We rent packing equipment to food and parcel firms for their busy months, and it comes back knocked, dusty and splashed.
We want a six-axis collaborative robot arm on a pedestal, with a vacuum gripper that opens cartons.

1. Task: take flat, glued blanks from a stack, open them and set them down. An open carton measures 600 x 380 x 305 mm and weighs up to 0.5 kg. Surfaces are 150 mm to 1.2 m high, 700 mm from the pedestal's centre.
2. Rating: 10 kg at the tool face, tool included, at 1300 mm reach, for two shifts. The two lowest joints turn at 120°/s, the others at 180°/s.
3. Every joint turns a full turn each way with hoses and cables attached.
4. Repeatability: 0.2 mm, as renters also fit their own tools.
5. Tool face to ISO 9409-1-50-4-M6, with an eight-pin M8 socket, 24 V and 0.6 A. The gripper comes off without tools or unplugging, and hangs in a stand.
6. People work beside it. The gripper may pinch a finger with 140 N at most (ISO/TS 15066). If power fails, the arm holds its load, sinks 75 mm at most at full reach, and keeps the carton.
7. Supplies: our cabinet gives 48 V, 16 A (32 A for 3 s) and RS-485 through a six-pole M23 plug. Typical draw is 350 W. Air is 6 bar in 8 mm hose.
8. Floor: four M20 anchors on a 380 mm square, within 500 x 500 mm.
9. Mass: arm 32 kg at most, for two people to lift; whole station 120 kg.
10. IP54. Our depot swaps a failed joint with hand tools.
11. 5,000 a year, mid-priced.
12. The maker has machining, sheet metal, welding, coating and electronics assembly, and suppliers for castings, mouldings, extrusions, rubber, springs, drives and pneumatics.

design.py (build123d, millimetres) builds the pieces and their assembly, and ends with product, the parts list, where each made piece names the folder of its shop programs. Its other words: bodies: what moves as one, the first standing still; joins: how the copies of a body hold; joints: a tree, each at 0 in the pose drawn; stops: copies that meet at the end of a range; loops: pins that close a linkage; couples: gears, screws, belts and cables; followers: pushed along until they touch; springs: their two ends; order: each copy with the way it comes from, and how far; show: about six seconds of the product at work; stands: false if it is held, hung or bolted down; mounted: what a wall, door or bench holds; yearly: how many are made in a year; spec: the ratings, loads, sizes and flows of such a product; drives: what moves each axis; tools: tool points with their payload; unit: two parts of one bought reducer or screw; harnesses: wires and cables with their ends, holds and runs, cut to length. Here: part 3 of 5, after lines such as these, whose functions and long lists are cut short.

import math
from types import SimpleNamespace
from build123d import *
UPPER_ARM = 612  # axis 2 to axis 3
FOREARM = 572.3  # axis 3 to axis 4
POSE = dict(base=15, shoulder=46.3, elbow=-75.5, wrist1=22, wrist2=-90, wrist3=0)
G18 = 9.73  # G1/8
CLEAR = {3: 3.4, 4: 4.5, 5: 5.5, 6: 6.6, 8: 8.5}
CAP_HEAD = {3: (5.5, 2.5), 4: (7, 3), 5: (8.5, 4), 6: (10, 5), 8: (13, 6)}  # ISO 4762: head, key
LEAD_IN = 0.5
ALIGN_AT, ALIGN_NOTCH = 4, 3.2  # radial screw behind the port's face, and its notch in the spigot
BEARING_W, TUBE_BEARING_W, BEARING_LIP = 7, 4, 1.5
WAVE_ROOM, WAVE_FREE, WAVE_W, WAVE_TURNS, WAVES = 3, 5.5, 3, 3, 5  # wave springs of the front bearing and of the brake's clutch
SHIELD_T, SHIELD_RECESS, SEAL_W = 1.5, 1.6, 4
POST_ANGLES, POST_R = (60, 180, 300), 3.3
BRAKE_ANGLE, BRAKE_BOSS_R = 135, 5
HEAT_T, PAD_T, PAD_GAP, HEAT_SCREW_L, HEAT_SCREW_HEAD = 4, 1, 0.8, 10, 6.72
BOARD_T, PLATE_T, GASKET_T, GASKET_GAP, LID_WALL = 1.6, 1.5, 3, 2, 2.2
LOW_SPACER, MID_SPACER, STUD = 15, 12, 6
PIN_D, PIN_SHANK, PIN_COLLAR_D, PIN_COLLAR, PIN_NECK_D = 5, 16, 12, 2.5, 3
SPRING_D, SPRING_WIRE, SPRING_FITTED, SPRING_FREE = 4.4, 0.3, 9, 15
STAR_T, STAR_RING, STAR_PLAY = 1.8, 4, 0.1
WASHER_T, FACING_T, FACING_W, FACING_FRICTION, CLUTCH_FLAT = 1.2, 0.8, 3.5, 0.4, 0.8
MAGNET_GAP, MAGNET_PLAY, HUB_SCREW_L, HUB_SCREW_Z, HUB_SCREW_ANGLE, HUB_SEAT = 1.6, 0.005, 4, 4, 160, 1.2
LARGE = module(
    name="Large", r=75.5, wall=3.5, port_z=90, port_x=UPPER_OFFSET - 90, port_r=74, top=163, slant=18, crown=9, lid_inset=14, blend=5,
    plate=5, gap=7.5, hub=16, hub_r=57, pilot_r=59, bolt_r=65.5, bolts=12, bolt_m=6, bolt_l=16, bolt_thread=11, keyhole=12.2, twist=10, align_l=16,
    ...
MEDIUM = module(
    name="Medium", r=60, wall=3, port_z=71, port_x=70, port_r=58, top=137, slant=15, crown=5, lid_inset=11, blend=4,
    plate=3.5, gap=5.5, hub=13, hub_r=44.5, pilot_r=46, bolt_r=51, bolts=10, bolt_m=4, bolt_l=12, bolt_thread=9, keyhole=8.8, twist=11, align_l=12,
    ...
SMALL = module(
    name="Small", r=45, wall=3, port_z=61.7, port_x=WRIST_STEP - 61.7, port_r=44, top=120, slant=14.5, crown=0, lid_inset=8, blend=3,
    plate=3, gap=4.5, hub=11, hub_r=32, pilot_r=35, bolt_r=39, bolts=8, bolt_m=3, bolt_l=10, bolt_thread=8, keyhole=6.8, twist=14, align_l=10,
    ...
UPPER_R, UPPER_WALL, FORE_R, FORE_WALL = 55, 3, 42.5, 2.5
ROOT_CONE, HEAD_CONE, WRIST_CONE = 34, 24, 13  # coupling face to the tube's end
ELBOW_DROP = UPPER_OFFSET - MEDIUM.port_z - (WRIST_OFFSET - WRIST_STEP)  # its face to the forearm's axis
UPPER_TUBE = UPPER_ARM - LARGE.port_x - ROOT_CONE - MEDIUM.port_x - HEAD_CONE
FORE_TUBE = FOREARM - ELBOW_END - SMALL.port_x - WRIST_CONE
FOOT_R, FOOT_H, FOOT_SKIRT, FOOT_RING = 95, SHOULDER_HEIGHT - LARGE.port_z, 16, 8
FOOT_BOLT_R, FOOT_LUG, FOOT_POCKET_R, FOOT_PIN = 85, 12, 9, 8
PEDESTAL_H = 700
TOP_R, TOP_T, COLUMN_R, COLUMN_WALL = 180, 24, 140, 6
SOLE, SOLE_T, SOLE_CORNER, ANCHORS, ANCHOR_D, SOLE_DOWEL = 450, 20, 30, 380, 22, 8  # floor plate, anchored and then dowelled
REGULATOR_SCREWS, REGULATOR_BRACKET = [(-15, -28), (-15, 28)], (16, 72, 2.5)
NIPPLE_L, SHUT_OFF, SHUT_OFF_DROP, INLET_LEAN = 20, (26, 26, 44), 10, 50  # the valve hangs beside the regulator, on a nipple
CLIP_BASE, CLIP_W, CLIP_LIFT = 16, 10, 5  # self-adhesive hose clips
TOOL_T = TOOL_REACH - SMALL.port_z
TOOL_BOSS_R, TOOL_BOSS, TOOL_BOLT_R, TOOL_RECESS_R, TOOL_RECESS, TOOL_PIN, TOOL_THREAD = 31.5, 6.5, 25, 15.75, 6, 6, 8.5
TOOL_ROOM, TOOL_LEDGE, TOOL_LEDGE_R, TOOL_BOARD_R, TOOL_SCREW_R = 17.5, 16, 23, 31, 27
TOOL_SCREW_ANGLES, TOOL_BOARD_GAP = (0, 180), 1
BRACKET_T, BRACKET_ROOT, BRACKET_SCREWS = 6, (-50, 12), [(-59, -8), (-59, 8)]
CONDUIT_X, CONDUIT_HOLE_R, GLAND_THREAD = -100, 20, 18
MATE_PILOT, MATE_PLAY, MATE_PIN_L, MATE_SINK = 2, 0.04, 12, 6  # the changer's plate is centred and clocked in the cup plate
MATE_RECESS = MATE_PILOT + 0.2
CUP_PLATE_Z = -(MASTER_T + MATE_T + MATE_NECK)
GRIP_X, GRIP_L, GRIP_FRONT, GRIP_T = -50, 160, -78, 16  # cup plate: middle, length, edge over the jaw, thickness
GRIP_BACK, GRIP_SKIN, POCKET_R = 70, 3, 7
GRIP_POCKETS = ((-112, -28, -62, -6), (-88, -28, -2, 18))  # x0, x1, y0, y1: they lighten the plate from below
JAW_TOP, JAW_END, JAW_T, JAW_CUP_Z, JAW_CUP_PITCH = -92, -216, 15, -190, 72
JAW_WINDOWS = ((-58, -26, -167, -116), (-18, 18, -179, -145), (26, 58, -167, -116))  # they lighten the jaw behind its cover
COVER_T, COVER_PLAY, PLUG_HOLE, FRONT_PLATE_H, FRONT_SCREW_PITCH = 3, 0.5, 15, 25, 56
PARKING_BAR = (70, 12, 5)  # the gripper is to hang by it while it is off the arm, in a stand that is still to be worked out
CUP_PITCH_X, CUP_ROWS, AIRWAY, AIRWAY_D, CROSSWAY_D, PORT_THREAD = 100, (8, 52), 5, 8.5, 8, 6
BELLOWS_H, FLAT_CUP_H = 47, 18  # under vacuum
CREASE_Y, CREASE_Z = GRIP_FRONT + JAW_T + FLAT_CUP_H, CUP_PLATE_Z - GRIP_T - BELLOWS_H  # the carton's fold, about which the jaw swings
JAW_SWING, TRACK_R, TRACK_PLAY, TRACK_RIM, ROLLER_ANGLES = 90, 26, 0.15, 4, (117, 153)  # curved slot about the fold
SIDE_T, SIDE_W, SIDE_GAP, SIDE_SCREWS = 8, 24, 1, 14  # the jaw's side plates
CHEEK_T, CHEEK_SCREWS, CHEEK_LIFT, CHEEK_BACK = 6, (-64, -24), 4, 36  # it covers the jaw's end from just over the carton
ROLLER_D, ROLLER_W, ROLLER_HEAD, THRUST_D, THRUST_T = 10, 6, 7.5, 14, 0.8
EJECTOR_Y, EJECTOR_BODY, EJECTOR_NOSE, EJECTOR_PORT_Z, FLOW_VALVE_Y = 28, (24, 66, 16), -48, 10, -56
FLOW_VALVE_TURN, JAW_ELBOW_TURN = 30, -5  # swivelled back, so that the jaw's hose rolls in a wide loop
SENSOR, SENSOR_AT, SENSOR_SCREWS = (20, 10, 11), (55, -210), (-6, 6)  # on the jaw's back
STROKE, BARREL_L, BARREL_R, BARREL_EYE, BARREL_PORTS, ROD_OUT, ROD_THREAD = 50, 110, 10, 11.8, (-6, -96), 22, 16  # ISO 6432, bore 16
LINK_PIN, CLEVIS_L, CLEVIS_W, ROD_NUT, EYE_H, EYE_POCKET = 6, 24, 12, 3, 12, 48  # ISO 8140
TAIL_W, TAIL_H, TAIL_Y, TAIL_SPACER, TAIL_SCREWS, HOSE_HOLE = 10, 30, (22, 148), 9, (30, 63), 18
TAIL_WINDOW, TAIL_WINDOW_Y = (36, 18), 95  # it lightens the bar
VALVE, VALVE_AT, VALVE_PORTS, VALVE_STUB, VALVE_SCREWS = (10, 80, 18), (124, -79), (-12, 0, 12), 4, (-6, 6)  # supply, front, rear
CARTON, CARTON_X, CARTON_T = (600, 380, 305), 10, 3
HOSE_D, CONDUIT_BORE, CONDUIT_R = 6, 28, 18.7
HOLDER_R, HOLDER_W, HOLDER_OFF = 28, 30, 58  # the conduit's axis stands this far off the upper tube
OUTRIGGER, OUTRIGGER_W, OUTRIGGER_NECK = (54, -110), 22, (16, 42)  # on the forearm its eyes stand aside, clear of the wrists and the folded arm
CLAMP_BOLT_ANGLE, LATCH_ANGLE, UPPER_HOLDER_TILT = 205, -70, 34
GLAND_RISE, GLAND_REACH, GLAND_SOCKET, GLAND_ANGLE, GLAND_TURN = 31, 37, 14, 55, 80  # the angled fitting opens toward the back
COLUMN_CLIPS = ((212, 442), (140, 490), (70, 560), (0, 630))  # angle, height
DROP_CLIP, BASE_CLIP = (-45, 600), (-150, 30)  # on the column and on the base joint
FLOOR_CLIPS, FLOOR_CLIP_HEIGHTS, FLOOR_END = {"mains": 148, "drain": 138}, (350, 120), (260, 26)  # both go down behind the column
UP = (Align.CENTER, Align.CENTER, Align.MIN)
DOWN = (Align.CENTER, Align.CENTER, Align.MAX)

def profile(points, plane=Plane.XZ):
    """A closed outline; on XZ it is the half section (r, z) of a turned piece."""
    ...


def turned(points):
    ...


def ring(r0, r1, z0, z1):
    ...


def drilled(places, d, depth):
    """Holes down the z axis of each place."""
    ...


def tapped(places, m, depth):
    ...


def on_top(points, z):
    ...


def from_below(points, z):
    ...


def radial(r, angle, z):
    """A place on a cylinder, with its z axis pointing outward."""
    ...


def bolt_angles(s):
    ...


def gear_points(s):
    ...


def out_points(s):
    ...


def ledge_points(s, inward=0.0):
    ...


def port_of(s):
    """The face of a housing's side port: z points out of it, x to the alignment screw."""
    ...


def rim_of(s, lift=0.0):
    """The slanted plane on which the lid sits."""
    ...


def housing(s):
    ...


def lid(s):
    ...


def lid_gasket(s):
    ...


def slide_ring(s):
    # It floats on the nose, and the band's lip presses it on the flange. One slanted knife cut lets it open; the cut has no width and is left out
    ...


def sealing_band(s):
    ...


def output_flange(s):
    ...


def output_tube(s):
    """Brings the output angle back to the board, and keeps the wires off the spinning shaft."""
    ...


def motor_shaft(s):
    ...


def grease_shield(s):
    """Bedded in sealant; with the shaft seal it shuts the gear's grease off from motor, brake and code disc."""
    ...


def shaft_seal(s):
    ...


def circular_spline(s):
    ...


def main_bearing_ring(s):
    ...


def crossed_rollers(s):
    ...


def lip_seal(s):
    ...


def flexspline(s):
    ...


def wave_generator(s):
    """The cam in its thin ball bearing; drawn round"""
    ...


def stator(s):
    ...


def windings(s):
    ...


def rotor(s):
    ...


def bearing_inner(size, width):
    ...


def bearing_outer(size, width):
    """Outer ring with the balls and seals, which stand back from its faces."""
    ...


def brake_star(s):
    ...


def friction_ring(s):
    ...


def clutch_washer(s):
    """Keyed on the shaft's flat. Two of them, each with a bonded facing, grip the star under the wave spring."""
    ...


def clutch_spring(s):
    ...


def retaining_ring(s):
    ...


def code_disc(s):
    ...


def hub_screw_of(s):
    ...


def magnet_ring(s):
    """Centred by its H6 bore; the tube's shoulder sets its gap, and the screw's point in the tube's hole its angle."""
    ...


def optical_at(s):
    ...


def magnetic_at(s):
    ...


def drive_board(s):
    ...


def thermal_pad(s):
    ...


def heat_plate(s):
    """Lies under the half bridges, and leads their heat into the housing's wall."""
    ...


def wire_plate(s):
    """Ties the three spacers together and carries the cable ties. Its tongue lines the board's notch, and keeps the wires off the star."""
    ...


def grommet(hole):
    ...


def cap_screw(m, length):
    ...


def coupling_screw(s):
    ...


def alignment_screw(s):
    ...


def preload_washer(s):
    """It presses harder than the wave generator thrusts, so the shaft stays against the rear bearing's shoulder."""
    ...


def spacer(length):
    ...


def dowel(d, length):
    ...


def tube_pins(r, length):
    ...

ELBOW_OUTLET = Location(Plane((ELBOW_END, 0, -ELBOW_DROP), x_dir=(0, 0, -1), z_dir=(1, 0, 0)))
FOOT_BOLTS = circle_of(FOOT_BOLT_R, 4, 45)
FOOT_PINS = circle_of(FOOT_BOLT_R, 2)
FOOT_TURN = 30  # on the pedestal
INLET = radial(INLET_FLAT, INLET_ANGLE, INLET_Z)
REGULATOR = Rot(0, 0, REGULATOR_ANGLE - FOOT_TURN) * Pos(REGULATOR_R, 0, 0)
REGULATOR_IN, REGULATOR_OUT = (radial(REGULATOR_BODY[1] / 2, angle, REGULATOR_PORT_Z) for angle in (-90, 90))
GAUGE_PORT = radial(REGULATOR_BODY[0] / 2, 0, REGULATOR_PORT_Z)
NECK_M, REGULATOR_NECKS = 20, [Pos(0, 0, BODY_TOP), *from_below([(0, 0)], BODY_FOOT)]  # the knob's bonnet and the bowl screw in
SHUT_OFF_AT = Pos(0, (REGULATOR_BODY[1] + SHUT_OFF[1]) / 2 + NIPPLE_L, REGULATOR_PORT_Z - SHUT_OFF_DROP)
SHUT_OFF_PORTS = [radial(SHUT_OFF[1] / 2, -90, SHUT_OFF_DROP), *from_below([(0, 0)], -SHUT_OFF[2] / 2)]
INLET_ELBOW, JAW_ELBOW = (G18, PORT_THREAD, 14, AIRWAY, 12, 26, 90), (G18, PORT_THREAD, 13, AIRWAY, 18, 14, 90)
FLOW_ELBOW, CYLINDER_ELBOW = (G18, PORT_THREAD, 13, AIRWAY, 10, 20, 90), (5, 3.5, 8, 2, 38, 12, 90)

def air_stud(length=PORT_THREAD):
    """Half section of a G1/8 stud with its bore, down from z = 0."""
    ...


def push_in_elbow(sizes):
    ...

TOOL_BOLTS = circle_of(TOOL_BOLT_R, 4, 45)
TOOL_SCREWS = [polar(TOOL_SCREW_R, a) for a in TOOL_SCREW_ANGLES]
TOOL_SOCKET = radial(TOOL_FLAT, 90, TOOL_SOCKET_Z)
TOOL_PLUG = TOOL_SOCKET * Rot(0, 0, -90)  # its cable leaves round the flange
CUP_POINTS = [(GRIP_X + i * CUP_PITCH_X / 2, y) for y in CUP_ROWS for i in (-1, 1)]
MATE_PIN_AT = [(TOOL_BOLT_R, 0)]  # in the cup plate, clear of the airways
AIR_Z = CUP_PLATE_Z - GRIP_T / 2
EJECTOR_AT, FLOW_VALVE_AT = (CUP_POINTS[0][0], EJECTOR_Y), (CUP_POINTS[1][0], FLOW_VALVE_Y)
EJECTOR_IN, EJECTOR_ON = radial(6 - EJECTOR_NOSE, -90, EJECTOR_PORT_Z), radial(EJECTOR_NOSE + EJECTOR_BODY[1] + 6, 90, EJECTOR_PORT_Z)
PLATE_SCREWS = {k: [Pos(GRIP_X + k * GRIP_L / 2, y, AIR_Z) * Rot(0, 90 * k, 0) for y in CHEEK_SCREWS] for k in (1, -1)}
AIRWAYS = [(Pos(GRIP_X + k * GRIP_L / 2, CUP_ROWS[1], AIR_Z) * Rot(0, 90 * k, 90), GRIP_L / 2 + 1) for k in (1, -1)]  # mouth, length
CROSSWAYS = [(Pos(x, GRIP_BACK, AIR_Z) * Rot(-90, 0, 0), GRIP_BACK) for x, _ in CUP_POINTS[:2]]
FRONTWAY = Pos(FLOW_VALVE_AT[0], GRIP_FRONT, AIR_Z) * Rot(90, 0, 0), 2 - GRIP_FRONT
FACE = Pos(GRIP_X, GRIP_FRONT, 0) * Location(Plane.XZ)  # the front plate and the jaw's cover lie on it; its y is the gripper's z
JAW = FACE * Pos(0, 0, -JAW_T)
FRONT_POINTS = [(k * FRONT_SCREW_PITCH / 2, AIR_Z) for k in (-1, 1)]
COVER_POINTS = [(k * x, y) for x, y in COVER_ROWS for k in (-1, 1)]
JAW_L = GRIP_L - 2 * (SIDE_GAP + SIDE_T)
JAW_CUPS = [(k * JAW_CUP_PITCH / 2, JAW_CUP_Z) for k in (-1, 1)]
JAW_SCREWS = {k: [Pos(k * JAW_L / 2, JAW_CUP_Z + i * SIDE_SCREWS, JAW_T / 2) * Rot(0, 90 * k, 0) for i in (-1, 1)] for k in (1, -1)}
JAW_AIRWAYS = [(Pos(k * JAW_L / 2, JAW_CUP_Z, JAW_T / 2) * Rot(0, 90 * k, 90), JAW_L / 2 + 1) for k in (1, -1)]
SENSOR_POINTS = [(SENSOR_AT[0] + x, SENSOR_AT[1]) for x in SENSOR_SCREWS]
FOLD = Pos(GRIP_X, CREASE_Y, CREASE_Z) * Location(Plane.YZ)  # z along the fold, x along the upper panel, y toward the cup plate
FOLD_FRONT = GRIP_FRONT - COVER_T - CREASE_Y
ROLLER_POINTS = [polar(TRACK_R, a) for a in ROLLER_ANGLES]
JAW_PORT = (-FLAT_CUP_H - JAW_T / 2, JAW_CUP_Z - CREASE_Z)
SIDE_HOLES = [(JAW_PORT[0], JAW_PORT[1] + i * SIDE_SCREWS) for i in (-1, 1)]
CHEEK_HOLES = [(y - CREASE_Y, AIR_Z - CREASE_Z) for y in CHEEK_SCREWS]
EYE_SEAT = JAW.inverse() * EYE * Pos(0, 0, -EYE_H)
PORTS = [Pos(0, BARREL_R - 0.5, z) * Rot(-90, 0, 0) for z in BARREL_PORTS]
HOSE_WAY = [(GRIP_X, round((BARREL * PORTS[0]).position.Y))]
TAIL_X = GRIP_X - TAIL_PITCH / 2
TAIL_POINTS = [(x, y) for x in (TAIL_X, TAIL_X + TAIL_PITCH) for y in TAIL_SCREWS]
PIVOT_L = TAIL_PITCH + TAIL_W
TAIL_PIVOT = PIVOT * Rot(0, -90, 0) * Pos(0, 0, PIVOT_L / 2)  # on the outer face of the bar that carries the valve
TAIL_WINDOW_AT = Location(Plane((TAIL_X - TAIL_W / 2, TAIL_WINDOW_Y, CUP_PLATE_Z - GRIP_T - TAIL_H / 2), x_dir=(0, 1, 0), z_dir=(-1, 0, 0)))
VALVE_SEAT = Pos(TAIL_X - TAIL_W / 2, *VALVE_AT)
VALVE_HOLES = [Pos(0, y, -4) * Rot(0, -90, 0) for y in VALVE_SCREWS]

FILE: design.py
def make_cup_plate():
    r, floor = TOOL_RECESS_R, -MATE_RECESS
    with BuildPart() as piece:
        with BuildSketch(Plane.XY.offset(CUP_PLATE_Z)):
            with Locations((GRIP_X, GRIP_FRONT)):
                Rectangle(GRIP_L, GRIP_BACK - GRIP_FRONT, align=(Align.CENTER, Align.MIN))
        extrude(amount=-GRIP_T)
        revolve(Pos(0, 0, CUP_PLATE_Z) * profile([(0, 0), (r + LEAD_IN, 0), (r, -LEAD_IN), (r, floor), (0, floor)]), Axis.Z, mode=Mode.SUBTRACT)
        drilled(on_top(TOOL_BOLTS, CUP_PLATE_Z), CLEAR[6], GRIP_T)
        drilled(from_below(TOOL_BOLTS, CUP_PLATE_Z - GRIP_T), CAP_HEAD[6][0] + 1, MATE_SINK)
        drilled(on_top(MATE_PIN_AT, CUP_PLATE_Z), TOOL_PIN, MATE_PIN_L / 2)
        drilled(on_top(MATE_PIN_AT, CUP_PLATE_Z), TOOL_PIN - 0.2, MATE_PIN_L / 2 + 1)
        for ways, d in ((AIRWAYS, AIRWAY_D), ([*CROSSWAYS, FRONTWAY], CROSSWAY_D)):
            for mouth, length in ways:
                drilled([mouth], d, length)
                tapped([mouth], G18, PORT_THREAD + 1.5)
        tapped([*on_top([EJECTOR_AT, FLOW_VALVE_AT], CUP_PLATE_Z), *from_below(CUP_POINTS, CUP_PLATE_Z - GRIP_T)], G18, PORT_THREAD + 2.5)
        tapped([*PLATE_SCREWS[1], *PLATE_SCREWS[-1]], 5, 12)
        tapped([FACE * p for p in on_top(FRONT_POINTS, 0)], 4, 9)
        drilled(on_top(TAIL_POINTS, CUP_PLATE_Z), CLEAR[5], GRIP_T)
        drilled(on_top(HOSE_WAY, CUP_PLATE_Z), HOSE_HOLE, GRIP_T)
        with BuildSketch(Plane.XY.offset(CUP_PLATE_Z - GRIP_SKIN)):
            for x0, x1, y0, y1 in GRIP_POCKETS:
                with Locations((x0, y0)):
                    RectangleRounded(x1 - x0, y1 - y0, POCKET_R, align=Align.MIN)
        extrude(amount=-GRIP_T, mode=Mode.SUBTRACT)
    return piece.part


def make_front_plate():
    with BuildPart() as piece:
        with BuildSketch():
            with Locations((0, CUP_PLATE_Z)):
                RectangleRounded(GRIP_L - 2 * COVER_PLAY, FRONT_PLATE_H, 2, align=(Align.CENTER, Align.MAX))
            with Locations(*FRONT_POINTS):
                Circle(CLEAR[4] / 2, mode=Mode.SUBTRACT)
        extrude(amount=COVER_T)
    return piece.part


def parking_blank():
    with BuildPart() as piece:
        with BuildSketch():
            with Locations((0, AIR_Z)):
                RectangleRounded(*PARKING_BAR[:2], 2)
        extrude(amount=PARKING_BAR[2])
    return piece.part


def make_parking_bar():
    with BuildPart() as piece:
        add(parking_blank())
        drilled(on_top(FRONT_POINTS, PARKING_BAR[2]), CLEAR[4], PARKING_BAR[2])
    return piece.part


def jaw_blank(stock):
    """With stock on its ends."""
    with BuildPart() as piece:
        with BuildSketch():
            with Locations((0, JAW_END)):
                Rectangle(JAW_L + 2 * stock, JAW_TOP - JAW_END, align=(Align.CENTER, Align.MIN))
            with Locations((0, EYE_SEAT.position.Y)):
                RectangleRounded(EYE_POCKET, 2 * JAW_T, 3, align=(Align.CENTER, Align.MIN), mode=Mode.SUBTRACT)
            for x0, x1, y0, y1 in JAW_WINDOWS:
                with Locations((x0, y0)):
                    RectangleRounded(x1 - x0, y1 - y0, POCKET_R, align=Align.MIN, mode=Mode.SUBTRACT)
        extrude(amount=JAW_T)
    return piece.part


def make_jaw_plate():
    with BuildPart() as piece:
        add(jaw_blank(0))
        tapped([EYE_SEAT], 6, 14)
        tapped([*JAW_SCREWS[1], *JAW_SCREWS[-1]], 4, 10)
        for mouth, length in JAW_AIRWAYS:
            drilled([mouth], AIRWAY_D, length)
            tapped([mouth], G18, PORT_THREAD + 1.5)
        for points, m in ((JAW_CUPS, G18), (COVER_POINTS, 4), (SENSOR_POINTS, 3)):
            drilled(on_top(points, JAW_T), m, JAW_T)
    return piece.part


def make_jaw_cover():
    with BuildPart() as piece:
        with BuildSketch():
            with Locations((0, JAW_END)):
                RectangleRounded(JAW_L - 2 * COVER_PLAY, JAW_TOP - JAW_END, 2, align=(Align.CENTER, Align.MIN))
            for points, d in ((JAW_CUPS, PLUG_HOLE), (COVER_POINTS, CLEAR[4])):
                with Locations(*points):
                    Circle(d / 2, mode=Mode.SUBTRACT)
        extrude(amount=COVER_T)
    return piece.part


def side_blank(stock):
    back, top = (v + ROLLER_D / 2 + TRACK_RIM for v in ROLLER_POINTS[0])
    front, end = FOLD_FRONT, JAW_END - CREASE_Z
    with BuildPart() as piece:
        with BuildSketch() as outline:
            Polygon((front, end), (front + SIDE_W, end), (front + SIDE_W, -top - 10), (back, -top), (back, top), (front + 6, top), (front, top - 6), align=None)
            fillet(outline.vertices(), 3)
            SlotArc(Edge.make_circle(TRACK_R, start_angle=ROLLER_ANGLES[0], end_angle=ROLLER_ANGLES[1] + JAW_SWING), ROLLER_D + TRACK_PLAY - 2 * stock, mode=Mode.SUBTRACT)
            with Locations(JAW_PORT):
                Circle(PLUG_HOLE / 2, mode=Mode.SUBTRACT)
        extrude(amount=SIDE_T)
    return piece.part


def make_jaw_side_plate():
    """Its slot runs on two rollers and is centred on the fold, so that the cups don't slide on the board."""
    with BuildPart() as piece:
        add(side_blank(0))
        drilled(on_top(SIDE_HOLES, SIDE_T), CLEAR[4], SIDE_T)
    return piece.part


def cheek_blank():
    with BuildPart() as piece:
        with BuildSketch():
            with Locations((FOLD_FRONT, CHEEK_LIFT)):
                RectangleRounded(CHEEK_BACK - FOLD_FRONT, CUP_PLATE_Z - CREASE_Z - CHEEK_LIFT, 3, align=Align.MIN)
        extrude(amount=CHEEK_T)
    return piece.part


def make_roller_cheek():
    with BuildPart() as piece:
        add(cheek_blank())
        drilled(on_top(CHEEK_HOLES, CHEEK_T), CLEAR[5], CHEEK_T)
        drilled(on_top(ROLLER_POINTS, CHEEK_T), 5, CHEEK_T)
    return piece.part


def make_roller_stud():
    side, low = (ROLLER_HEAD - ROLLER_W) / 2 - 0.05, -CHEEK_T - THRUST_T
    with BuildPart() as piece:
        revolve(profile([(0, low), (2.5, low), (2.5, 0), (4.2, 0), (4.2, side), (3, side), (3, ROLLER_HEAD - side), (4.2, ROLLER_HEAD - side),
                         (4.2, ROLLER_HEAD), (0, ROLLER_HEAD)]), Axis.Z)
        with BuildSketch(Plane.XY.offset(ROLLER_HEAD)):
            RegularPolygon(1.5, 6, major_radius=False)
        extrude(amount=-3, mode=Mode.SUBTRACT)
    return piece.part


def make_track_roller():
    return ring(3.03, ROLLER_D / 2, (ROLLER_HEAD - ROLLER_W) / 2, (ROLLER_HEAD + ROLLER_W) / 2)


def make_thrust_washer():
    return ring(2.6, THRUST_D / 2, -THRUST_T, 0)


def make_jaw_cylinder():
    r, cap, end = BARREL_R, 12, 8 - BARREL_L
    with BuildPart() as piece:
        revolve(profile([(0, end), (r, end), (r, end + cap), (8.7, end + cap), (8.7, -cap), (r, -cap), (r, 0), (8, 0), (8, 16), (7, 17), (3.05, 17),
                         (3.05, -cap), (8, -cap), (8, end + cap), (0, end + cap)]), Axis.Z)
        with BuildSketch(Plane.YZ):
            with Locations((0, end - 4)):
                Rectangle(16, 8)
            with Locations((0, -BARREL_L)):
                Circle(8)
                Circle(LINK_PIN / 2 + 0.02, mode=Mode.SUBTRACT)
        extrude(amount=BARREL_EYE / 2, both=True)
        drilled([p * Pos(0, 0, 1) for p in PORTS], 9, 1)
        drilled(PORTS, 5, 4.5)
    return piece.part


def make_jaw_cylinder_rod():
    """As it stands when drawn in."""
    low, high, tip = 20 - BARREL_L, -12 - STROKE, ROD_OUT + ROD_THREAD
    return turned([(0, low), (7.95, low), (7.95, high), (3, high), (3, tip - LEAD_IN), (3 - LEAD_IN, tip), (0, tip)])


def make_rod_nut():
    with BuildPart() as piece:
        with BuildSketch():
            RegularPolygon(5, 6, major_radius=False)
            Circle(3, mode=Mode.SUBTRACT)
        extrude(amount=ROD_NUT)
    return piece.part


def make_rod_clevis():
    with BuildPart() as piece:
        with Locations((0, 0, -CLEVIS_L)):
            Box(CLEVIS_W, CLEVIS_W, CLEVIS_L + 7, align=UP)
        fillet(piece.edges().filter_by(Axis.X).group_by(Axis.Z)[-1], 5.5)
        Box(LINK_PIN + 0.2, CLEVIS_W, CLEVIS_L, mode=Mode.SUBTRACT)
        Cylinder(LINK_PIN / 2, CLEVIS_W, rotation=(0, 90, 0), mode=Mode.SUBTRACT)
        drilled(from_below([(0, 0)], -CLEVIS_L), 6, CLEVIS_L / 2)
    return piece.part


def make_clevis_pin():
    r, w = LINK_PIN / 2 - 0.02, CLEVIS_W / 2
    return turned([(0, -w - 2.5), (r - LEAD_IN, -w - 2.5), (r, -w - 2), (r, -w - 0.85), (2, -w - 0.85), (2, -w - 0.1), (r, -w - 0.1), (r, w),
                   (r + 1.5, w), (r + 1.5, w + 1.5), (0, w + 1.5)])


def make_clevis_clip():
    with BuildPart() as piece:
        with BuildSketch():
            Circle(4.5)
            Circle(2, mode=Mode.SUBTRACT)
            Rectangle(5, 3.3, align=(Align.MIN, Align.CENTER), mode=Mode.SUBTRACT)
        extrude(amount=0.7)
    return piece.part


def make_jaw_eye():
    with BuildPart() as piece:
        revolve(profile([(0, -EYE_H - 12), (3, -EYE_H - 12), (3, -EYE_H), (7, -EYE_H), (7, 3 - EYE_H), (0, 3 - EYE_H)]), Axis.Z)
        with BuildSketch(Plane.YZ):
            Circle(CLEVIS_W / 2)
            Rectangle(CLEVIS_W, EYE_H - 3, align=(Align.CENTER, Align.MAX))
            Circle(LINK_PIN / 2 + 0.03, mode=Mode.SUBTRACT)
        extrude(amount=LINK_PIN / 2 - 0.1, both=True)
    return piece.part


def make_tail_bar():
    """Two of them form the fork of the cylinder's pivot, which lines them up before their screws are tightened."""
    top = CUP_PLATE_Z - GRIP_T
    with BuildPart() as piece:
        with Locations((TAIL_X, sum(TAIL_Y) / 2, top)):
            Box(TAIL_W, TAIL_Y[1] - TAIL_Y[0], TAIL_H, align=DOWN)
        tapped(on_top(TAIL_POINTS[:2], top), 5, 11)
        drilled([TAIL_PIVOT], LINK_PIN, TAIL_W)
        drilled([VALVE_SEAT * p for p in VALVE_HOLES], 3, TAIL_W)
        with BuildSketch(Plane(TAIL_WINDOW_AT)):
            SlotOverall(*TAIL_WINDOW)
        extrude(amount=-TAIL_W, mode=Mode.SUBTRACT)
    return piece.part


def make_pivot_sleeve():
    return ring(LINK_PIN / 2 + 0.1, 5, 0, TAIL_SPACER)

def make_pivot_screw():
    r, head = LINK_PIN / 2 - 0.01, PIVOT_L
    with BuildPart() as piece:
        revolve(profile([(0, -9.5), (2.5, -9.5), (2.5, 0), (r, 0), (r, head), (5, head), (5, head + 4), (4.5, head + 4.5), (0, head + 4.5)]), Axis.Z)
        with BuildSketch(Plane.XY.offset(head + 4.5)):
            RegularPolygon(1.5, 6, major_radius=False)
        extrude(amount=-2.5, mode=Mode.SUBTRACT)
    return piece.part


def make_pivot_nut():
    with BuildPart() as piece:
        with BuildSketch():
            RegularPolygon(4, 6, major_radius=False)
        extrude(amount=4.7)
        Cylinder(3.6, 6.2, align=UP)
        Hole(2.5)
    return piece.part


def make_cylinder_fitting():
    return turned([(1, -3.5), (2.5, -3.5), (2.5, 0), (4, 0), (4, 13), (3, 13), (3, 15), (4, 15), (4, 16), (1, 16)])


def make_jaw_valve():
    thick, long, tall = VALVE
    ports = on_top([(-thick / 2, y) for y in VALVE_PORTS], tall / 2 + VALVE_STUB)
    with BuildPart() as piece:
        with Locations((-thick / 2, 0, 0)):
            Box(thick, long, tall)
        fillet(piece.edges().filter_by(Axis.X), 2)
        with Locations(*ports):
            Cylinder(4, VALVE_STUB, align=DOWN)
        drilled(ports, 2, 8)
        drilled([p * Pos(0, 0, thick) for p in VALVE_HOLES], 3.2, thick)
    return piece.part


def make_bellows_cup():
    h = BELLOWS_H
    return turned([*air_stud(), (8, 0), (8, h - 28), (19, h - 22), (12, h - 17), (19, h - 12), (12, h - 7), (20, h),
                   (18, h), (9.5, h - 7), (16, h - 12), (9.5, h - 17), (16, h - 22), (AIRWAY / 2, h - 27)])


def make_flat_cup():
    h = FLAT_CUP_H
    return turned([*air_stud(5), (8, 0), (8, h - 9), (14, h - 6), (20, h), (18, h), (12, h - 4), (AIRWAY / 2, h - 5)])


def make_air_plug():
    with BuildPart() as piece:
        revolve(profile([(0, -5), (G18 / 2, -5), (G18 / 2, 0), (7, 0), (7, 2.5), (6.5, 3), (0, 3)]), Axis.Z)
        with BuildSketch(Plane.XY.offset(3)):
            RegularPolygon(2.5, 6, major_radius=False)
        extrude(amount=-4, mode=Mode.SUBTRACT)
    return piece.part


def make_sunk_plug():
    with BuildPart() as piece:
        Cylinder(G18 / 2, PORT_THREAD, align=DOWN)
        with BuildSketch():
            RegularPolygon(2.5, 6, major_radius=False)
        extrude(amount=-4, mode=Mode.SUBTRACT)
    return piece.part


def make_jaw_elbow():
    return push_in_elbow(JAW_ELBOW)


def make_cylinder_elbow():
    return push_in_elbow(CYLINDER_ELBOW)


def make_flow_valve():
    """It shuts while a cup of the jaw stands open, so that the four others keep their vacuum; its poppet is left out"""
    return push_in_elbow(FLOW_ELBOW)


def make_vacuum_ejector():
    # Its nozzle, valve seat and exhaust are drawn as one plain bore
    with BuildPart() as piece:
        with Locations((0, EJECTOR_NOSE, EJECTOR_PORT_Z)):
            Box(*EJECTOR_BODY, align=(Align.CENTER, Align.MIN, Align.CENTER))
        fillet(piece.edges().filter_by(Axis.Y), 2)
        revolve(profile([*air_stud(), (8, 0), (8, 3), (AIRWAY / 2, 3)]), Axis.Z)
        for port, r in ((EJECTOR_IN, 5.5), (EJECTOR_ON, 4)):  # the supply goes on to the jaw's valve
            with Locations(port):
                Cylinder(r, 6, align=DOWN)
        Cylinder(AIRWAY / 2, EJECTOR_PORT_Z + 3, align=UP, mode=Mode.SUBTRACT)
        drilled([EJECTOR_IN], AIRWAY - 0.2, 6 - EJECTOR_NOSE)
        drilled([EJECTOR_ON], 2, 6)
    return piece.part


def make_carton_sensor():
    with BuildPart() as piece:
        with BuildSketch():
            RectangleRounded(*SENSOR[:2], 1.5)
        extrude(amount=SENSOR[2])
        drilled([Pos(0, 0, SENSOR[2])], 5, 0.5)
        drilled(on_top([(x, 0) for x in SENSOR_SCREWS], SENSOR[2]), 3.2, SENSOR[2])
    return piece.part


def make_carton():
    long, wide, tall = CARTON
    with BuildPart() as piece:
        with BuildSketch(Plane.YZ):
            Rectangle(wide, tall)
            Rectangle(wide - 2 * CARTON_T, tall - 2 * CARTON_T, mode=Mode.SUBTRACT)
        extrude(amount=long / 2, both=True)
    return piece.part


# ---- Dress pack, bought: z runs along the tube, x toward the conduit
def clamp_liner(r):
    # Liner and strap open at the bolt, and are drawn closed
    w = HOLDER_W / 2
    return turned([(r, -w), (r + 3.3, -w), (r + 3.3, 7 - w), (r + 2.5, 7 - w), (r + 2.5, w - 7), (r + 3.3, w - 7), (r + 3.3, w), (r, w)])


def clamp_strap(r):
    return ring(r + 2.5, r + 3.3, 7 - HOLDER_W / 2, HOLDER_W / 2 - 7)


def clamp_bolt(r):
    with BuildPart() as piece:
        with Locations(Rot(0, 0, CLAMP_BOLT_ANGLE) * Pos(r + 8, 0, 0)):
            Box(12, 14, HOLDER_W - 14)
            Cylinder(3.5, 36, rotation=(90, 0, 0))
        Hole(r + 3.3)
    return piece.part


def make_upper_conduit_holder():
    with BuildPart() as piece:
        with BuildSketch():
            with Locations((-HOLDER_OFF / 2 - 2, 0)):
                Rectangle(HOLDER_OFF + 4, 34)
            with Locations((-HOLDER_OFF - UPPER_R, 0)):
                Circle(UPPER_R + 3.3, mode=Mode.SUBTRACT)
            with Locations((-HOLDER_R - 11, 0)):
                RectangleRounded(18, 20, 3, mode=Mode.SUBTRACT)
        extrude(amount=HOLDER_W / 2 - 3, both=True)
        with Locations(Rot(0, UPPER_HOLDER_TILT, 0)):
            Cylinder(HOLDER_R, HOLDER_W)
            Cylinder(CONDUIT_R, 2 * HOLDER_W, mode=Mode.SUBTRACT)
    return piece.part


def make_forearm_conduit_holder():
    """An outrigger with a ball seat, in which the eye is set and locked."""
    (x, y), (neck_d, neck_l) = OUTRIGGER, OUTRIGGER_NECK
    with BuildPart() as piece:
        with BuildSketch():
            SlotCenterPoint((x - neck_l, (y - 20) / 2), (x - neck_l, y), OUTRIGGER_W)
            Circle(FORE_R + 3.3, mode=Mode.SUBTRACT)
        extrude(amount=HOLDER_W / 2 - 3, both=True)
        with Locations(Pos(x, y) * Rot(0, -90, 0)):
            Cylinder(neck_d / 2, neck_l, align=UP)
        with Locations(OUTRIGGER):
            Sphere(HOLDER_R, mode=Mode.SUBTRACT)
    return piece.part


def make_forearm_holder_eye():
    with BuildPart() as piece:
        Sphere(HOLDER_R)
        Cylinder(2 * HOLDER_R, HOLDER_W, mode=Mode.INTERSECT)
        Hole(CONDUIT_R)
    return piece.part


def holder_latch(eye):
    with BuildPart() as piece:
        with BuildSketch():
            with Locations((HOLDER_R + 6, 0)):
                RectangleRounded(30, 34, 5)
        extrude(amount=HOLDER_W / 2 - 2, both=True)
        add(eye, mode=Mode.SUBTRACT)
    return piece.part


GLAND_MOUTH = Pos(0, 0, GLAND_RISE) * Rot(0, 0, GLAND_TURN) * Rot(0, GLAND_ANGLE, 0) * Pos(0, 0, GLAND_REACH)


def make_conduit_gland():
    r, bore = CONDUIT_HOLE_R, CONDUIT_HOLE_R - 5
    with BuildPart() as piece:
        revolve(profile([(0, -GLAND_THREAD), (r, -GLAND_THREAD), (r, 0), (r + 6, 0), (r + 6, 16), (r + 2, 16), (r + 2, GLAND_RISE + r + 2), (0, GLAND_RISE + r + 2)]), Axis.Z)
        fillet(piece.edges().sort_by(Axis.Z)[-1], 14)
        with Locations(GLAND_MOUTH):
            Cylinder(r - 1, GLAND_REACH, align=DOWN)
            Cylinder(CONDUIT_R + 4, GLAND_SOCKET + 2, align=DOWN)
        drilled([Pos(0, 0, GLAND_RISE + bore)], 2 * bore, GLAND_RISE + bore + GLAND_THREAD)
        drilled([GLAND_MOUTH], CONDUIT_BORE, GLAND_REACH)
        drilled([GLAND_MOUTH], 2 * CONDUIT_R, GLAND_SOCKET)
    return piece.part


def make_gland_latch():
    with BuildPart() as piece:
        with BuildSketch(Plane.XZ) as side:
            Polygon((-22, 16), (-42, 16), (-50, -8), (-44, -10), (-37, 8), (-22, 8), align=None)
            fillet(side.vertices().sort_by(Axis.X)[:4], 2)
        extrude(amount=10, both=True)
        Hole(CONDUIT_HOLE_R + 6)
    return piece.part


def make_gland_nut():
    with BuildPart() as piece:
        with BuildSketch():
            RegularPolygon(CONDUIT_HOLE_R + 5, 6, major_radius=False)
            Circle(CONDUIT_HOLE_R, mode=Mode.SUBTRACT)
        extrude(amount=BRACKET_T - GLAND_THREAD + 2)
    return piece.part


# ---- The pieces that come in several sizes
def make_large_coupling_screw():
    return coupling_screw(LARGE)


def make_large_alignment_screw():
    return alignment_screw(LARGE)


def make_large_slide_ring():
    return slide_ring(LARGE)


def make_large_sealing_band():
    return sealing_band(LARGE)


def make_large_housing():
    return housing(LARGE)


def make_large_output_flange():
    return output_flange(LARGE)


def make_large_output_tube():
    return output_tube(LARGE)


def make_large_flange_screw():
    return cap_screw(LARGE.gear_m, LARGE.out_l)


def make_large_circular_spline():
    return circular_spline(LARGE)


def make_large_main_bearing_ring():
    return main_bearing_ring(LARGE)


def make_large_crossed_rollers():
    return crossed_rollers(LARGE)


def make_large_lip_seal():
    return lip_seal(LARGE)


def make_large_flexspline():
    return flexspline(LARGE)


def make_large_wave_generator():
    return wave_generator(LARGE)


def make_large_gear_screw():
    return cap_screw(LARGE.gear_m, LARGE.gear_l)


def make_large_grease_shield():
    return grease_shield(LARGE)


def make_large_stator():
    return stator(LARGE)


def make_large_windings():
    return windings(LARGE)


def make_large_rotor():
    return rotor(LARGE)


def make_large_motor_shaft():
    return motor_shaft(LARGE)


def make_large_front_bearing_inner_ring():
    return bearing_inner(LARGE.front, BEARING_W)


def make_large_front_bearing_outer_ring():
    return bearing_outer(LARGE.front, BEARING_W)


def make_large_preload_washer():
    return preload_washer(LARGE)


def make_large_rear_bearing_inner_ring():
    return bearing_inner(LARGE.rear, BEARING_W)


def make_large_rear_bearing_outer_ring():
    return bearing_outer(LARGE.rear, BEARING_W)


def make_large_tube_bearing_inner_ring():
    return bearing_inner(LARGE.inner, TUBE_BEARING_W)


def make_large_tube_bearing_outer_ring():
    return bearing_outer(LARGE.inner, TUBE_BEARING_W)


def make_large_friction_ring():
    return friction_ring(LARGE)


def make_large_brake_star():
    return brake_star(LARGE)


def make_large_code_disc():
    return code_disc(LARGE)


def make_large_magnet_ring():
    return magnet_ring(LARGE)


def make_large_drive_board():
    return drive_board(LARGE)


def make_large_grommet():
    return grommet(LARGE.grommet)


def make_grommet():
    return grommet(SMALL.grommet)


def make_board_spacer():
    return spacer(LOW_SPACER)


def make_plate_spacer():
    return spacer(MID_SPACER)


def make_large_heat_plate():
    return heat_plate(LARGE)


def make_large_shaft_seal():
    return shaft_seal(LARGE)


def make_large_clutch_washer():
    return clutch_washer(LARGE)


def make_large_clutch_spring():
    return clutch_spring(LARGE)


def make_large_retaining_ring():
    return retaining_ring(LARGE)


def make_large_thermal_pad():
    return thermal_pad(LARGE)


def make_large_wire_plate():
    return wire_plate(LARGE)


def make_large_lid_spacer():
    return spacer(LARGE.top_spacer)


def make_large_lid_gasket():
    return lid_gasket(LARGE)


def make_large_lid():
    return lid(LARGE)


def make_medium_coupling_screw():
    return coupling_screw(MEDIUM)


def make_medium_alignment_screw():
    return alignment_screw(MEDIUM)


def make_medium_slide_ring():
    return slide_ring(MEDIUM)


def make_medium_sealing_band():
    return sealing_band(MEDIUM)


def make_medium_housing():
    return housing(MEDIUM)


def make_medium_output_flange():
    return output_flange(MEDIUM)


def make_medium_output_tube():
    return output_tube(MEDIUM)


def make_medium_flange_screw():
    return cap_screw(MEDIUM.gear_m, MEDIUM.out_l)


def make_medium_circular_spline():
    return circular_spline(MEDIUM)


def make_medium_main_bearing_ring():
    return main_bearing_ring(MEDIUM)


def make_medium_crossed_rollers():
    return crossed_rollers(MEDIUM)


def make_medium_lip_seal():
    return lip_seal(MEDIUM)


def make_medium_flexspline():
    return flexspline(MEDIUM)


def make_medium_wave_generator():
    return wave_generator(MEDIUM)


def make_medium_gear_screw():
    return cap_screw(MEDIUM.gear_m, MEDIUM.gear_l)


def make_medium_grease_shield():
    return grease_shield(MEDIUM)


def make_medium_stator():
    return stator(MEDIUM)


def make_medium_windings():
    return windings(MEDIUM)


def make_medium_rotor():
    return rotor(MEDIUM)


def make_medium_motor_shaft():
    return motor_shaft(MEDIUM)


def make_medium_front_bearing_inner_ring():
    return bearing_inner(MEDIUM.front, BEARING_W)


def make_medium_front_bearing_outer_ring():
    return bearing_outer(MEDIUM.front, BEARING_W)


def make_medium_preload_washer():
    return preload_washer(MEDIUM)


def make_medium_rear_bearing_inner_ring():
    return bearing_inner(MEDIUM.rear, BEARING_W)


def make_medium_rear_bearing_outer_ring():
    return bearing_outer(MEDIUM.rear, BEARING_W)


def make_medium_tube_bearing_inner_ring():
    return bearing_inner(MEDIUM.inner, TUBE_BEARING_W)


def make_medium_tube_bearing_outer_ring():
    return bearing_outer(MEDIUM.inner, TUBE_BEARING_W)


def make_medium_friction_ring():
    return friction_ring(MEDIUM)


def make_medium_brake_star():
    return brake_star(MEDIUM)


def make_medium_code_disc():
    return code_disc(MEDIUM)


def make_medium_magnet_ring():
    return magnet_ring(MEDIUM)


def make_medium_drive_board():
    return drive_board(MEDIUM)


def make_medium_heat_plate():
    return heat_plate(MEDIUM)


def make_medium_shaft_seal():
    return shaft_seal(MEDIUM)


def make_medium_clutch_washer():
    return clutch_washer(MEDIUM)


def make_medium_clutch_spring():
    return clutch_spring(MEDIUM)


def make_medium_retaining_ring():
    return retaining_ring(MEDIUM)


def make_medium_thermal_pad():
    return thermal_pad(MEDIUM)


def make_medium_wire_plate():
    return wire_plate(MEDIUM)


def make_medium_lid_spacer():
    return spacer(MEDIUM.top_spacer)


def make_medium_lid_gasket():
    return lid_gasket(MEDIUM)


def make_medium_lid():
    return lid(MEDIUM)


def make_small_coupling_screw():
    return coupling_screw(SMALL)


def make_small_alignment_screw():
    return alignment_screw(SMALL)


def make_small_slide_ring():
    return slide_ring(SMALL)


def make_small_sealing_band():
    return sealing_band(SMALL)


def make_small_housing():
    return housing(SMALL)


def make_small_output_flange():
    return output_flange(SMALL)


def make_small_output_tube():
    return output_tube(SMALL)


def make_small_flange_screw():
    return cap_screw(SMALL.gear_m, SMALL.out_l)


def make_small_circular_spline():
    return circular_spline(SMALL)


def make_small_main_bearing_ring():
    return main_bearing_ring(SMALL)


def make_small_crossed_rollers():
    return crossed_rollers(SMALL)


def make_small_lip_seal():
    return lip_seal(SMALL)


def make_small_flexspline():
    return flexspline(SMALL)


def make_small_wave_generator():
    return wave_generator(SMALL)


def make_small_gear_screw():
    return cap_screw(SMALL.gear_m, SMALL.gear_l)


def make_small_grease_shield():
    return grease_shield(SMALL)


def make_small_stator():
    return stator(SMALL)


def make_small_windings():
    return windings(SMALL)


def make_small_rotor():
    return rotor(SMALL)


def make_small_motor_shaft():
    return motor_shaft(SMALL)


def make_small_front_bearing_inner_ring():
    return bearing_inner(SMALL.front, BEARING_W)


def make_small_front_bearing_outer_ring():
    return bearing_outer(SMALL.front, BEARING_W)


def make_small_preload_washer():
    return preload_washer(SMALL)


def make_small_rear_bearing_inner_ring():
    return bearing_inner(SMALL.rear, BEARING_W)


def make_small_rear_bearing_outer_ring():
    return bearing_outer(SMALL.rear, BEARING_W)


def make_small_tube_bearing_inner_ring():
    return bearing_inner(SMALL.inner, TUBE_BEARING_W)


def make_small_tube_bearing_outer_ring():
    return bearing_outer(SMALL.inner, TUBE_BEARING_W)


def make_small_friction_ring():
    return friction_ring(SMALL)


def make_small_brake_star():
    return brake_star(SMALL)


def make_small_code_disc():
    return code_disc(SMALL)


def make_small_magnet_ring():
    return magnet_ring(SMALL)


def make_small_drive_board():
    return drive_board(SMALL)


def make_small_heat_plate():
    return heat_plate(SMALL)


def make_small_shaft_seal():
    return shaft_seal(SMALL)


def make_small_clutch_washer():
    return clutch_washer(SMALL)


def make_small_clutch_spring():
    return clutch_spring(SMALL)


def make_small_retaining_ring():
    return retaining_ring(SMALL)


def make_small_thermal_pad():
    return thermal_pad(SMALL)


def make_small_wire_plate():
    return wire_plate(SMALL)


def make_small_lid_spacer():
    return spacer(SMALL.top_spacer)


def make_small_lid_gasket():
    return lid_gasket(SMALL)


def make_small_lid():
    return lid(SMALL)


def make_regulator_screw():
    return cap_screw(5, 12)


def make_foot_pin():
    return dowel(8, 20)


def make_foot_bolt():
    return cap_screw(8, 30)


def make_cross_pin():
    return dowel(4, 6)


def make_tool_board_screw():
    return cap_screw(3, 8)


def make_tool_pin():
    return dowel(TOOL_PIN, MATE_PIN_L)


def make_changer_screw():
    return cap_screw(6, 20)


def make_sensor_screw():
    return cap_screw(3, 20)


def make_bracket_screw():
    return cap_screw(4, 16)


def make_jaw_screw():
    return cap_screw(4, 16)


def make_cheek_screw():
    return cap_screw(5, 16)


def make_tail_screw():
    return cap_screw(5, 25)


def make_valve_screw():
    return cap_screw(3, 16)


def make_upper_clamp_liner():
    return clamp_liner(UPPER_R)


def make_upper_clamp_strap():
    return clamp_strap(UPPER_R)


def make_upper_clamp_bolt():
    return clamp_bolt(UPPER_R)


def make_upper_holder_latch():
    return holder_latch(ring(0, HOLDER_R, -HOLDER_W, HOLDER_W))


def make_forearm_clamp_liner():
    return clamp_liner(FORE_R)


def make_forearm_clamp_strap():
    return clamp_strap(FORE_R)


def make_forearm_clamp_bolt():
    return clamp_bolt(FORE_R)


def make_forearm_holder_latch():
    return holder_latch(Rot(0, 0, 180) * Solid.make_sphere(HOLDER_R))


# ---- The chain. OUT is the frame of a joint's output flange, CASE that of its housing.
def spin(angle):
    return Rot(0, 0, angle)


FOOT = Pos(0, 0, PEDESTAL_H) * spin(FOOT_TURN)
OUT, CASE = {}, {}
OUT[1] = FOOT * Pos(0, 0, FOOT_H)
CASE[1] = OUT[1] * spin(90 + POSE["base"] - FOOT_TURN)
OUT[2] = CASE[1] * port_of(LARGE)
CASE[2] = OUT[2] * spin(POSE["shoulder"])
UPPER = CASE[2] * Pos(0, 0, LARGE.port_z)  # x along the upper tube
CASE[3] = UPPER * Pos(UPPER_ARM, 0, -MEDIUM.port_z) * spin(180)
OUT[3] = CASE[3] * spin(POSE["elbow"])
ELBOW = OUT[3] * spin(180)
FORE = ELBOW * Pos(0, 0, -ELBOW_DROP)  # x along the forearm
CASE[4] = FORE * Pos(FOREARM, 0, SMALL.port_z) * Rot(0, 180, 0)
OUT[4] = CASE[4] * spin(POSE["wrist1"])
CASE[5] = OUT[4] * port_of(SMALL).inverse()
OUT[5] = CASE[5] * spin(POSE["wrist2"])
CASE[6] = OUT[5] * port_of(SMALL).inverse()
OUT[6] = CASE[6] * spin(POSE["wrist3"])
TOOL = OUT[6] * Pos(0, 0, -TOOL_T)

# Number: name, size, link of the housing, link of the output
AXES = {1: ("base", LARGE, "link 1", "foot"), 2: ("shoulder", LARGE, "link 2", "link 1"), 3: ("elbow", MEDIUM, "link 2", "link 3"),
        4: ("wrist 1", SMALL, "link 3", "link 4"), 5: ("wrist 2", SMALL, "link 4", "link 5"), 6: ("wrist 3", SMALL, "link 5", "link 6")}
PLACES, BODIES = {}, {"foot": []}


def place(piece, body, *places):
    """Sets copies of a piece on a body, and gives their names."""
    known = PLACES.setdefault(piece, [])
    names = [f"{piece}-{len(known) + k + 1}" for k in range(len(places))]
    known.extend(places)
    BODIES.setdefault(body, []).extend(names)
    return names if len(names) > 1 else names[0]


def place_coupling(s, face, body, ring_body):
    n = s.name
    return SimpleNamespace(
        s=s, face=face,
        screws=place(f"{n} coupling screw", body, *[face * spin(a) * Pos(s.bolt_r, 0, s.plate) * spin(30) for a in bolt_angles(s)]),
        align=place(f"{n} alignment screw", body, face * radial(s.pilot_r - 2 + s.align_l, 0, -ALIGN_AT)),
        ring=place(f"{n} slide ring", ring_body, face),
        band=place(f"{n} sealing band", ring_body, face))


def place_joint(k):
    name, s, fixed, moving = AXES[k]
    n, case, out, fast = s.name, CASE[k], OUT[k], f"{name} rotor"
    brake = case * spin(BRAKE_ANGLE) * Pos(s.brake_r, 0, 0)

    def level(z):
        return case * Pos(0, 0, z)

    def posts(z):
        return [case * spin(a) * Pos(s.post_r, 0, z) for a in POST_ANGLES]

    def bearing(which, z, inner_body, outer_body):
        return [place(f"{n} {which} bearing inner ring", inner_body, level(z)), place(f"{n} {which} bearing outer ring", outer_body, level(z))]

    return SimpleNamespace(
        name=name, s=s, case=case, out=out, fixed=fixed, moving=moving, fast=fast, brake=f"{name} brake", release=f"{name} release", clutch=f"{name} clutch",
        guide=brake * Pos(0, 0, s.guide_z),
        coupling=place_coupling(s, out, moving, fixed),
        housing=place(f"{n} housing", fixed, case),
        flange=place(f"{n} output flange", moving, out),
        tube=place(f"{n} output tube", moving, out),
        flange_screws=place(f"{n} flange screw", moving, *[out * p for p in from_below(out_points(s), s.out_sink)]),
        spline=place(f"{n} circular spline", moving, out),
        race=place(f"{n} main bearing ring", fixed, case),
        rollers=place(f"{n} crossed rollers", fixed, case),
        seal=place(f"{n} lip seal", fixed, case),
        flexspline=place(f"{n} flexspline", fixed, case),
        cam=place(f"{n} wave generator", fast, case),
        gear_screws=place(f"{n} gear screw", fixed, *[case * p for p in from_below(gear_points(s), s.hub + s.spline_w + 1)]),
        shield=place(f"{n} grease shield", fixed, level(s.seat + SHIELD_RECESS)),
        shaft_seal=place(f"{n} shaft seal", fixed, level(s.seat + SHIELD_RECESS - SHIELD_T)),
        stator=place(f"{n} stator", fixed, case),
        windings=place(f"{n} windings", fixed, case),
        rotor=place(f"{n} rotor", fast, case),
        shaft=place(f"{n} motor shaft", fast, case),
        front=bearing("front", s.hub - BEARING_W, fast, moving),
        preload=place(f"{n} preload washer", moving, level(s.hub - BEARING_W - WAVE_ROOM)),
        rear=bearing("rear", s.floor, fast, fixed),
        inner=bearing("tube", s.shaft_end - TUBE_BEARING_W, moving, fast),
        washers=place(f"{n} clutch washer", fast, level(s.star_z), level(s.clutch_z - WASHER_T)),
        facings=place(f"{n} friction ring", fast, level(s.arms_z - FACING_T), level(s.arms_z + STAR_T)),
        star=place(f"{n} brake star", f"{name} clutch", level(s.arms_z)),
        clutch_spring=place(f"{n} clutch spring", fast, level(s.clutch_z - 0.08)),
        retainer=place(f"{n} retaining ring", fast, level(s.retainer_z)),
        spring=place("Brake spring", fixed, brake * Pos(0, 0, s.guide_z - PIN_SHANK - SPRING_FITTED)),
        pin=place("Brake pin", f"{name} brake", brake * Pos(0, 0, s.guide_z)),
        solenoid=place("Solenoid", fixed, brake * Pos(0, 0, s.board_top)),
        plunger=place("Solenoid plunger", f"{name} release", brake * Pos(0, 0, s.board_top)),
        disc=place(f"{n} code disc", fast, level(s.disc_z)),
        optical=place("Optical reader", fixed, case * Pos(*optical_at(s), s.board_z)),
        magnetic=place("Magnetic reader", fixed, case * Pos(*magnetic_at(s), s.board_top)),
        magnet=place(f"{n} magnet ring", moving, level(s.board_top + MAGNET_GAP)),
        hub_screw=place("Hub screw", moving, level(s.board_top + MAGNET_GAP) * hub_screw_of(s)),
        board=place(f"{n} drive board", fixed, level(s.board_z)),
        low=place("Board spacer", fixed, *posts(s.post_z)),
        mid=place("Plate spacer", fixed, *posts(s.board_top)),
        heat=place(f"{n} heat plate", fixed, level(s.ledge_z)),
        heat_screws=place("Heat plate screw", fixed, *[case * p for p in on_top(ledge_points(s), s.ledge_z + HEAT_T)]),
        pad=place(f"{n} thermal pad", fixed, level(s.ledge_z + HEAT_T)),
        plate=place(f"{n} wire plate", fixed, level(s.plate_z)),
        grommet=place("Large grommet" if s is LARGE else "Grommet", fixed, level(s.plate_z)),
        high=place(f"{n} lid spacer", fixed, *posts(s.plate_z + PLATE_T)),
        gasket=place(f"{n} lid gasket", fixed, case * rim_of(s)),
        lid=place(f"{n} lid", fixed, case),
        lid_screws=place("Lid screw", fixed, *posts(s.lid_seat + 2)))


def place_clamp(which, body, link, x, stem, eye, latch_angle):
    """stem and eye are given in the clamp's frame."""
    at = link * Location(Plane((x, 0, 0), x_dir=(0, 1, 0), z_dir=(1, 0, 0)))
    holder = [place(f"{which} conduit holder", body, at * stem)]
    if which == "Forearm":
        holder.append(place("Forearm holder eye", body, at * eye))
    return SimpleNamespace(at=at, eye=at * eye, liner=place(f"{which} clamp liner", body, at), strap=place(f"{which} clamp strap", body, at),
                           bolt=place(f"{which} clamp bolt", body, at), holder=holder, latch=place(f"{which} holder latch", body, at * eye * spin(latch_angle)))


def place_clip(which, at, along=(1, 0, 0), d=HOSE_D, body="foot", on="Pedestal column-1"):
    return SimpleNamespace(copy=place(f"{which} hose clip", body, at), at=at, eye=at * Pos(0, 0, CLIP_LIFT + (d - HOSE_D) / 2), along=along, on=on)


def place_guide(side, k):
    """One end of the jaw: its side plate, and the cheek with two rollers on the cup plate."""
    def across(middle, thick):
        return TOOL * FOLD * Pos(0, 0, k * middle - thick / 2)

    studs = [across(GRIP_L / 2 - THRUST_T, 0) * Pos(*p) * Rot(90 + 90 * k, 0, 0) for p in ROLLER_POINTS]
    bodies = [f"{side} {which} roller" for which in ("upper", "lower")]
    return SimpleNamespace(
        side=side, k=k, places=studs, bodies=bodies,
        plate=place("Jaw side plate", "jaw", across((JAW_L + SIDE_T) / 2, SIDE_T)),
        plate_screws=place("Jaw screw", "jaw", *[TOOL * JAW * p * Pos(0, 0, SIDE_T) for p in JAW_SCREWS[k]]),
        cheek=place("Roller cheek", "link 6", across((GRIP_L + CHEEK_T) / 2, CHEEK_T)),
        cheek_screws=place("Cheek screw", "link 6", *[TOOL * p * Pos(0, 0, CHEEK_T) for p in PLATE_SCREWS[k]]),
        washers=place("Thrust washer", "link 6", *studs), studs=place("Roller stud", "link 6", *studs),
        rollers=[place("Track roller", body, at) for body, at in zip(bodies, studs)])


J = {k: place_joint(k) for k in AXES}

place("Pedestal sole", "foot", Pos())
place("Pedestal column", "foot", Pos(0, 0, SOLE_T))
place("Pedestal top", "foot", FOOT * Pos(0, 0, -TOP_T))
place("Foot", "foot", FOOT)
place("Base socket", "foot", FOOT * INLET)
AIR_UNIT = FOOT * REGULATOR * Pos(0, 0, -TOP_T)
place("Air regulator", "foot", AIR_UNIT)
place("Regulator knob", "foot", AIR_UNIT * REGULATOR_NECKS[0])
place("Regulator bowl", "foot", AIR_UNIT)
place("Regulator gauge", "foot", AIR_UNIT * GAUGE_PORT)
MAINS_PORT, AIR_OUTLET = AIR_UNIT * REGULATOR_IN * spin(INLET_LEAN), AIR_UNIT * SHUT_OFF_AT * SHUT_OFF_PORTS[1]
place("Inlet elbow", "foot", MAINS_PORT)
place("Air nipple", "foot", AIR_UNIT * REGULATOR_OUT)
place("Shut-off valve", "foot", AIR_UNIT * SHUT_OFF_AT)
place("Outlet fitting", "foot", AIR_OUTLET)
regulator_screws = place("Regulator screw", "foot", *[AIR_UNIT * p for p in from_below(REGULATOR_SCREWS, -REGULATOR_BRACKET[2])])
LEVEL_CLIPS = [place_clip("Level", radial(COLUMN_R, *at), (0, -1, 0)) for at in COLUMN_CLIPS]
LOOP_CLIPS = [place_clip("Upright", radial(COLUMN_R, *DROP_CLIP)), place_clip("Base", CASE[1] * radial(LARGE.r, *BASE_CLIP), (-1, 0, 0), body="link 1", on=J[1].housing)]
MAINS_CLIPS = [place_clip("Mains", radial(COLUMN_R, FLOOR_CLIPS["mains"], z), d=8) for z in FLOOR_CLIP_HEIGHTS]
DRAIN_CLIPS = [place_clip("Upright", radial(COLUMN_R, FLOOR_CLIPS["drain"], z)) for z in FLOOR_CLIP_HEIGHTS]
CLIPS = [*MAINS_CLIPS, *DRAIN_CLIPS, *LEVEL_CLIPS, *LOOP_CLIPS]
foot_pins = place("Foot pin", "foot", *[FOOT * p for p in on_top(FOOT_PINS, -12)])
foot_bolts = place("Foot bolt", "foot", *[FOOT * p for p in on_top(FOOT_BOLTS, FOOT_LUG)])

ROOT = place_coupling(LARGE, CASE[2] * port_of(LARGE), "link 2", "link 2")
HEAD = place_coupling(MEDIUM, CASE[3] * port_of(MEDIUM), "link 2", "link 2")

CUFF = place_coupling(SMALL, CASE[4] * port_of(SMALL), "link 3", "link 3")
UPPER_START, FORE_START = ROOT.face * Pos(0, 0, ROOT_CONE), ELBOW * ELBOW_OUTLET
place("Upper arm root", "link 2", ROOT.face)
place("Upper arm tube", "link 2", UPPER_START)
place("Upper arm head", "link 2", HEAD.face)
upper_pins = place("Cross pin", "link 2", *[UPPER_START * p * Pos(0, 0, -6) for p in tube_pins(UPPER_R - 0.1, UPPER_TUBE)])
place("Elbow", "link 3", ELBOW)
place("Forearm tube", "link 3", FORE_START)
place("Forearm collar", "link 3", FORE_START)
place("Collar band", "link 3", FORE_START)
place("Forearm head", "link 3", CUFF.face)
fore_pins = place("Cross pin", "link 3", *[FORE_START * p * Pos(0, 0, -6) for p in tube_pins(FORE_R - 0.1, FORE_TUBE)])

place("Tool flange", "link 6", OUT[6])
tool_spacers = place("Tool board spacer", "link 6", *[OUT[6] * p for p in on_top(TOOL_SCREWS, -TOOL_LEDGE)])
place("Tool board", "link 6", OUT[6] * Pos(0, 0, TOOL_BOARD_GAP - TOOL_LEDGE))
tool_screws = place("Tool board screw", "link 6", *[OUT[6] * p for p in on_top(TOOL_SCREWS, TOOL_BOARD_GAP + BOARD_T - TOOL_LEDGE)])
place("Tool socket", "link 6", OUT[6] * TOOL_SOCKET)
place("Tool plug", "link 6", OUT[6] * TOOL_PLUG)

EJECTOR, FLOW_VALVE = TOOL * Pos(*EJECTOR_AT, CUP_PLATE_Z), TOOL * Pos(*FLOW_VALVE_AT, CUP_PLATE_Z) * spin(FLOW_VALVE_TURN)
GLAND = TOOL * Pos(CONDUIT_X, 0, 0)
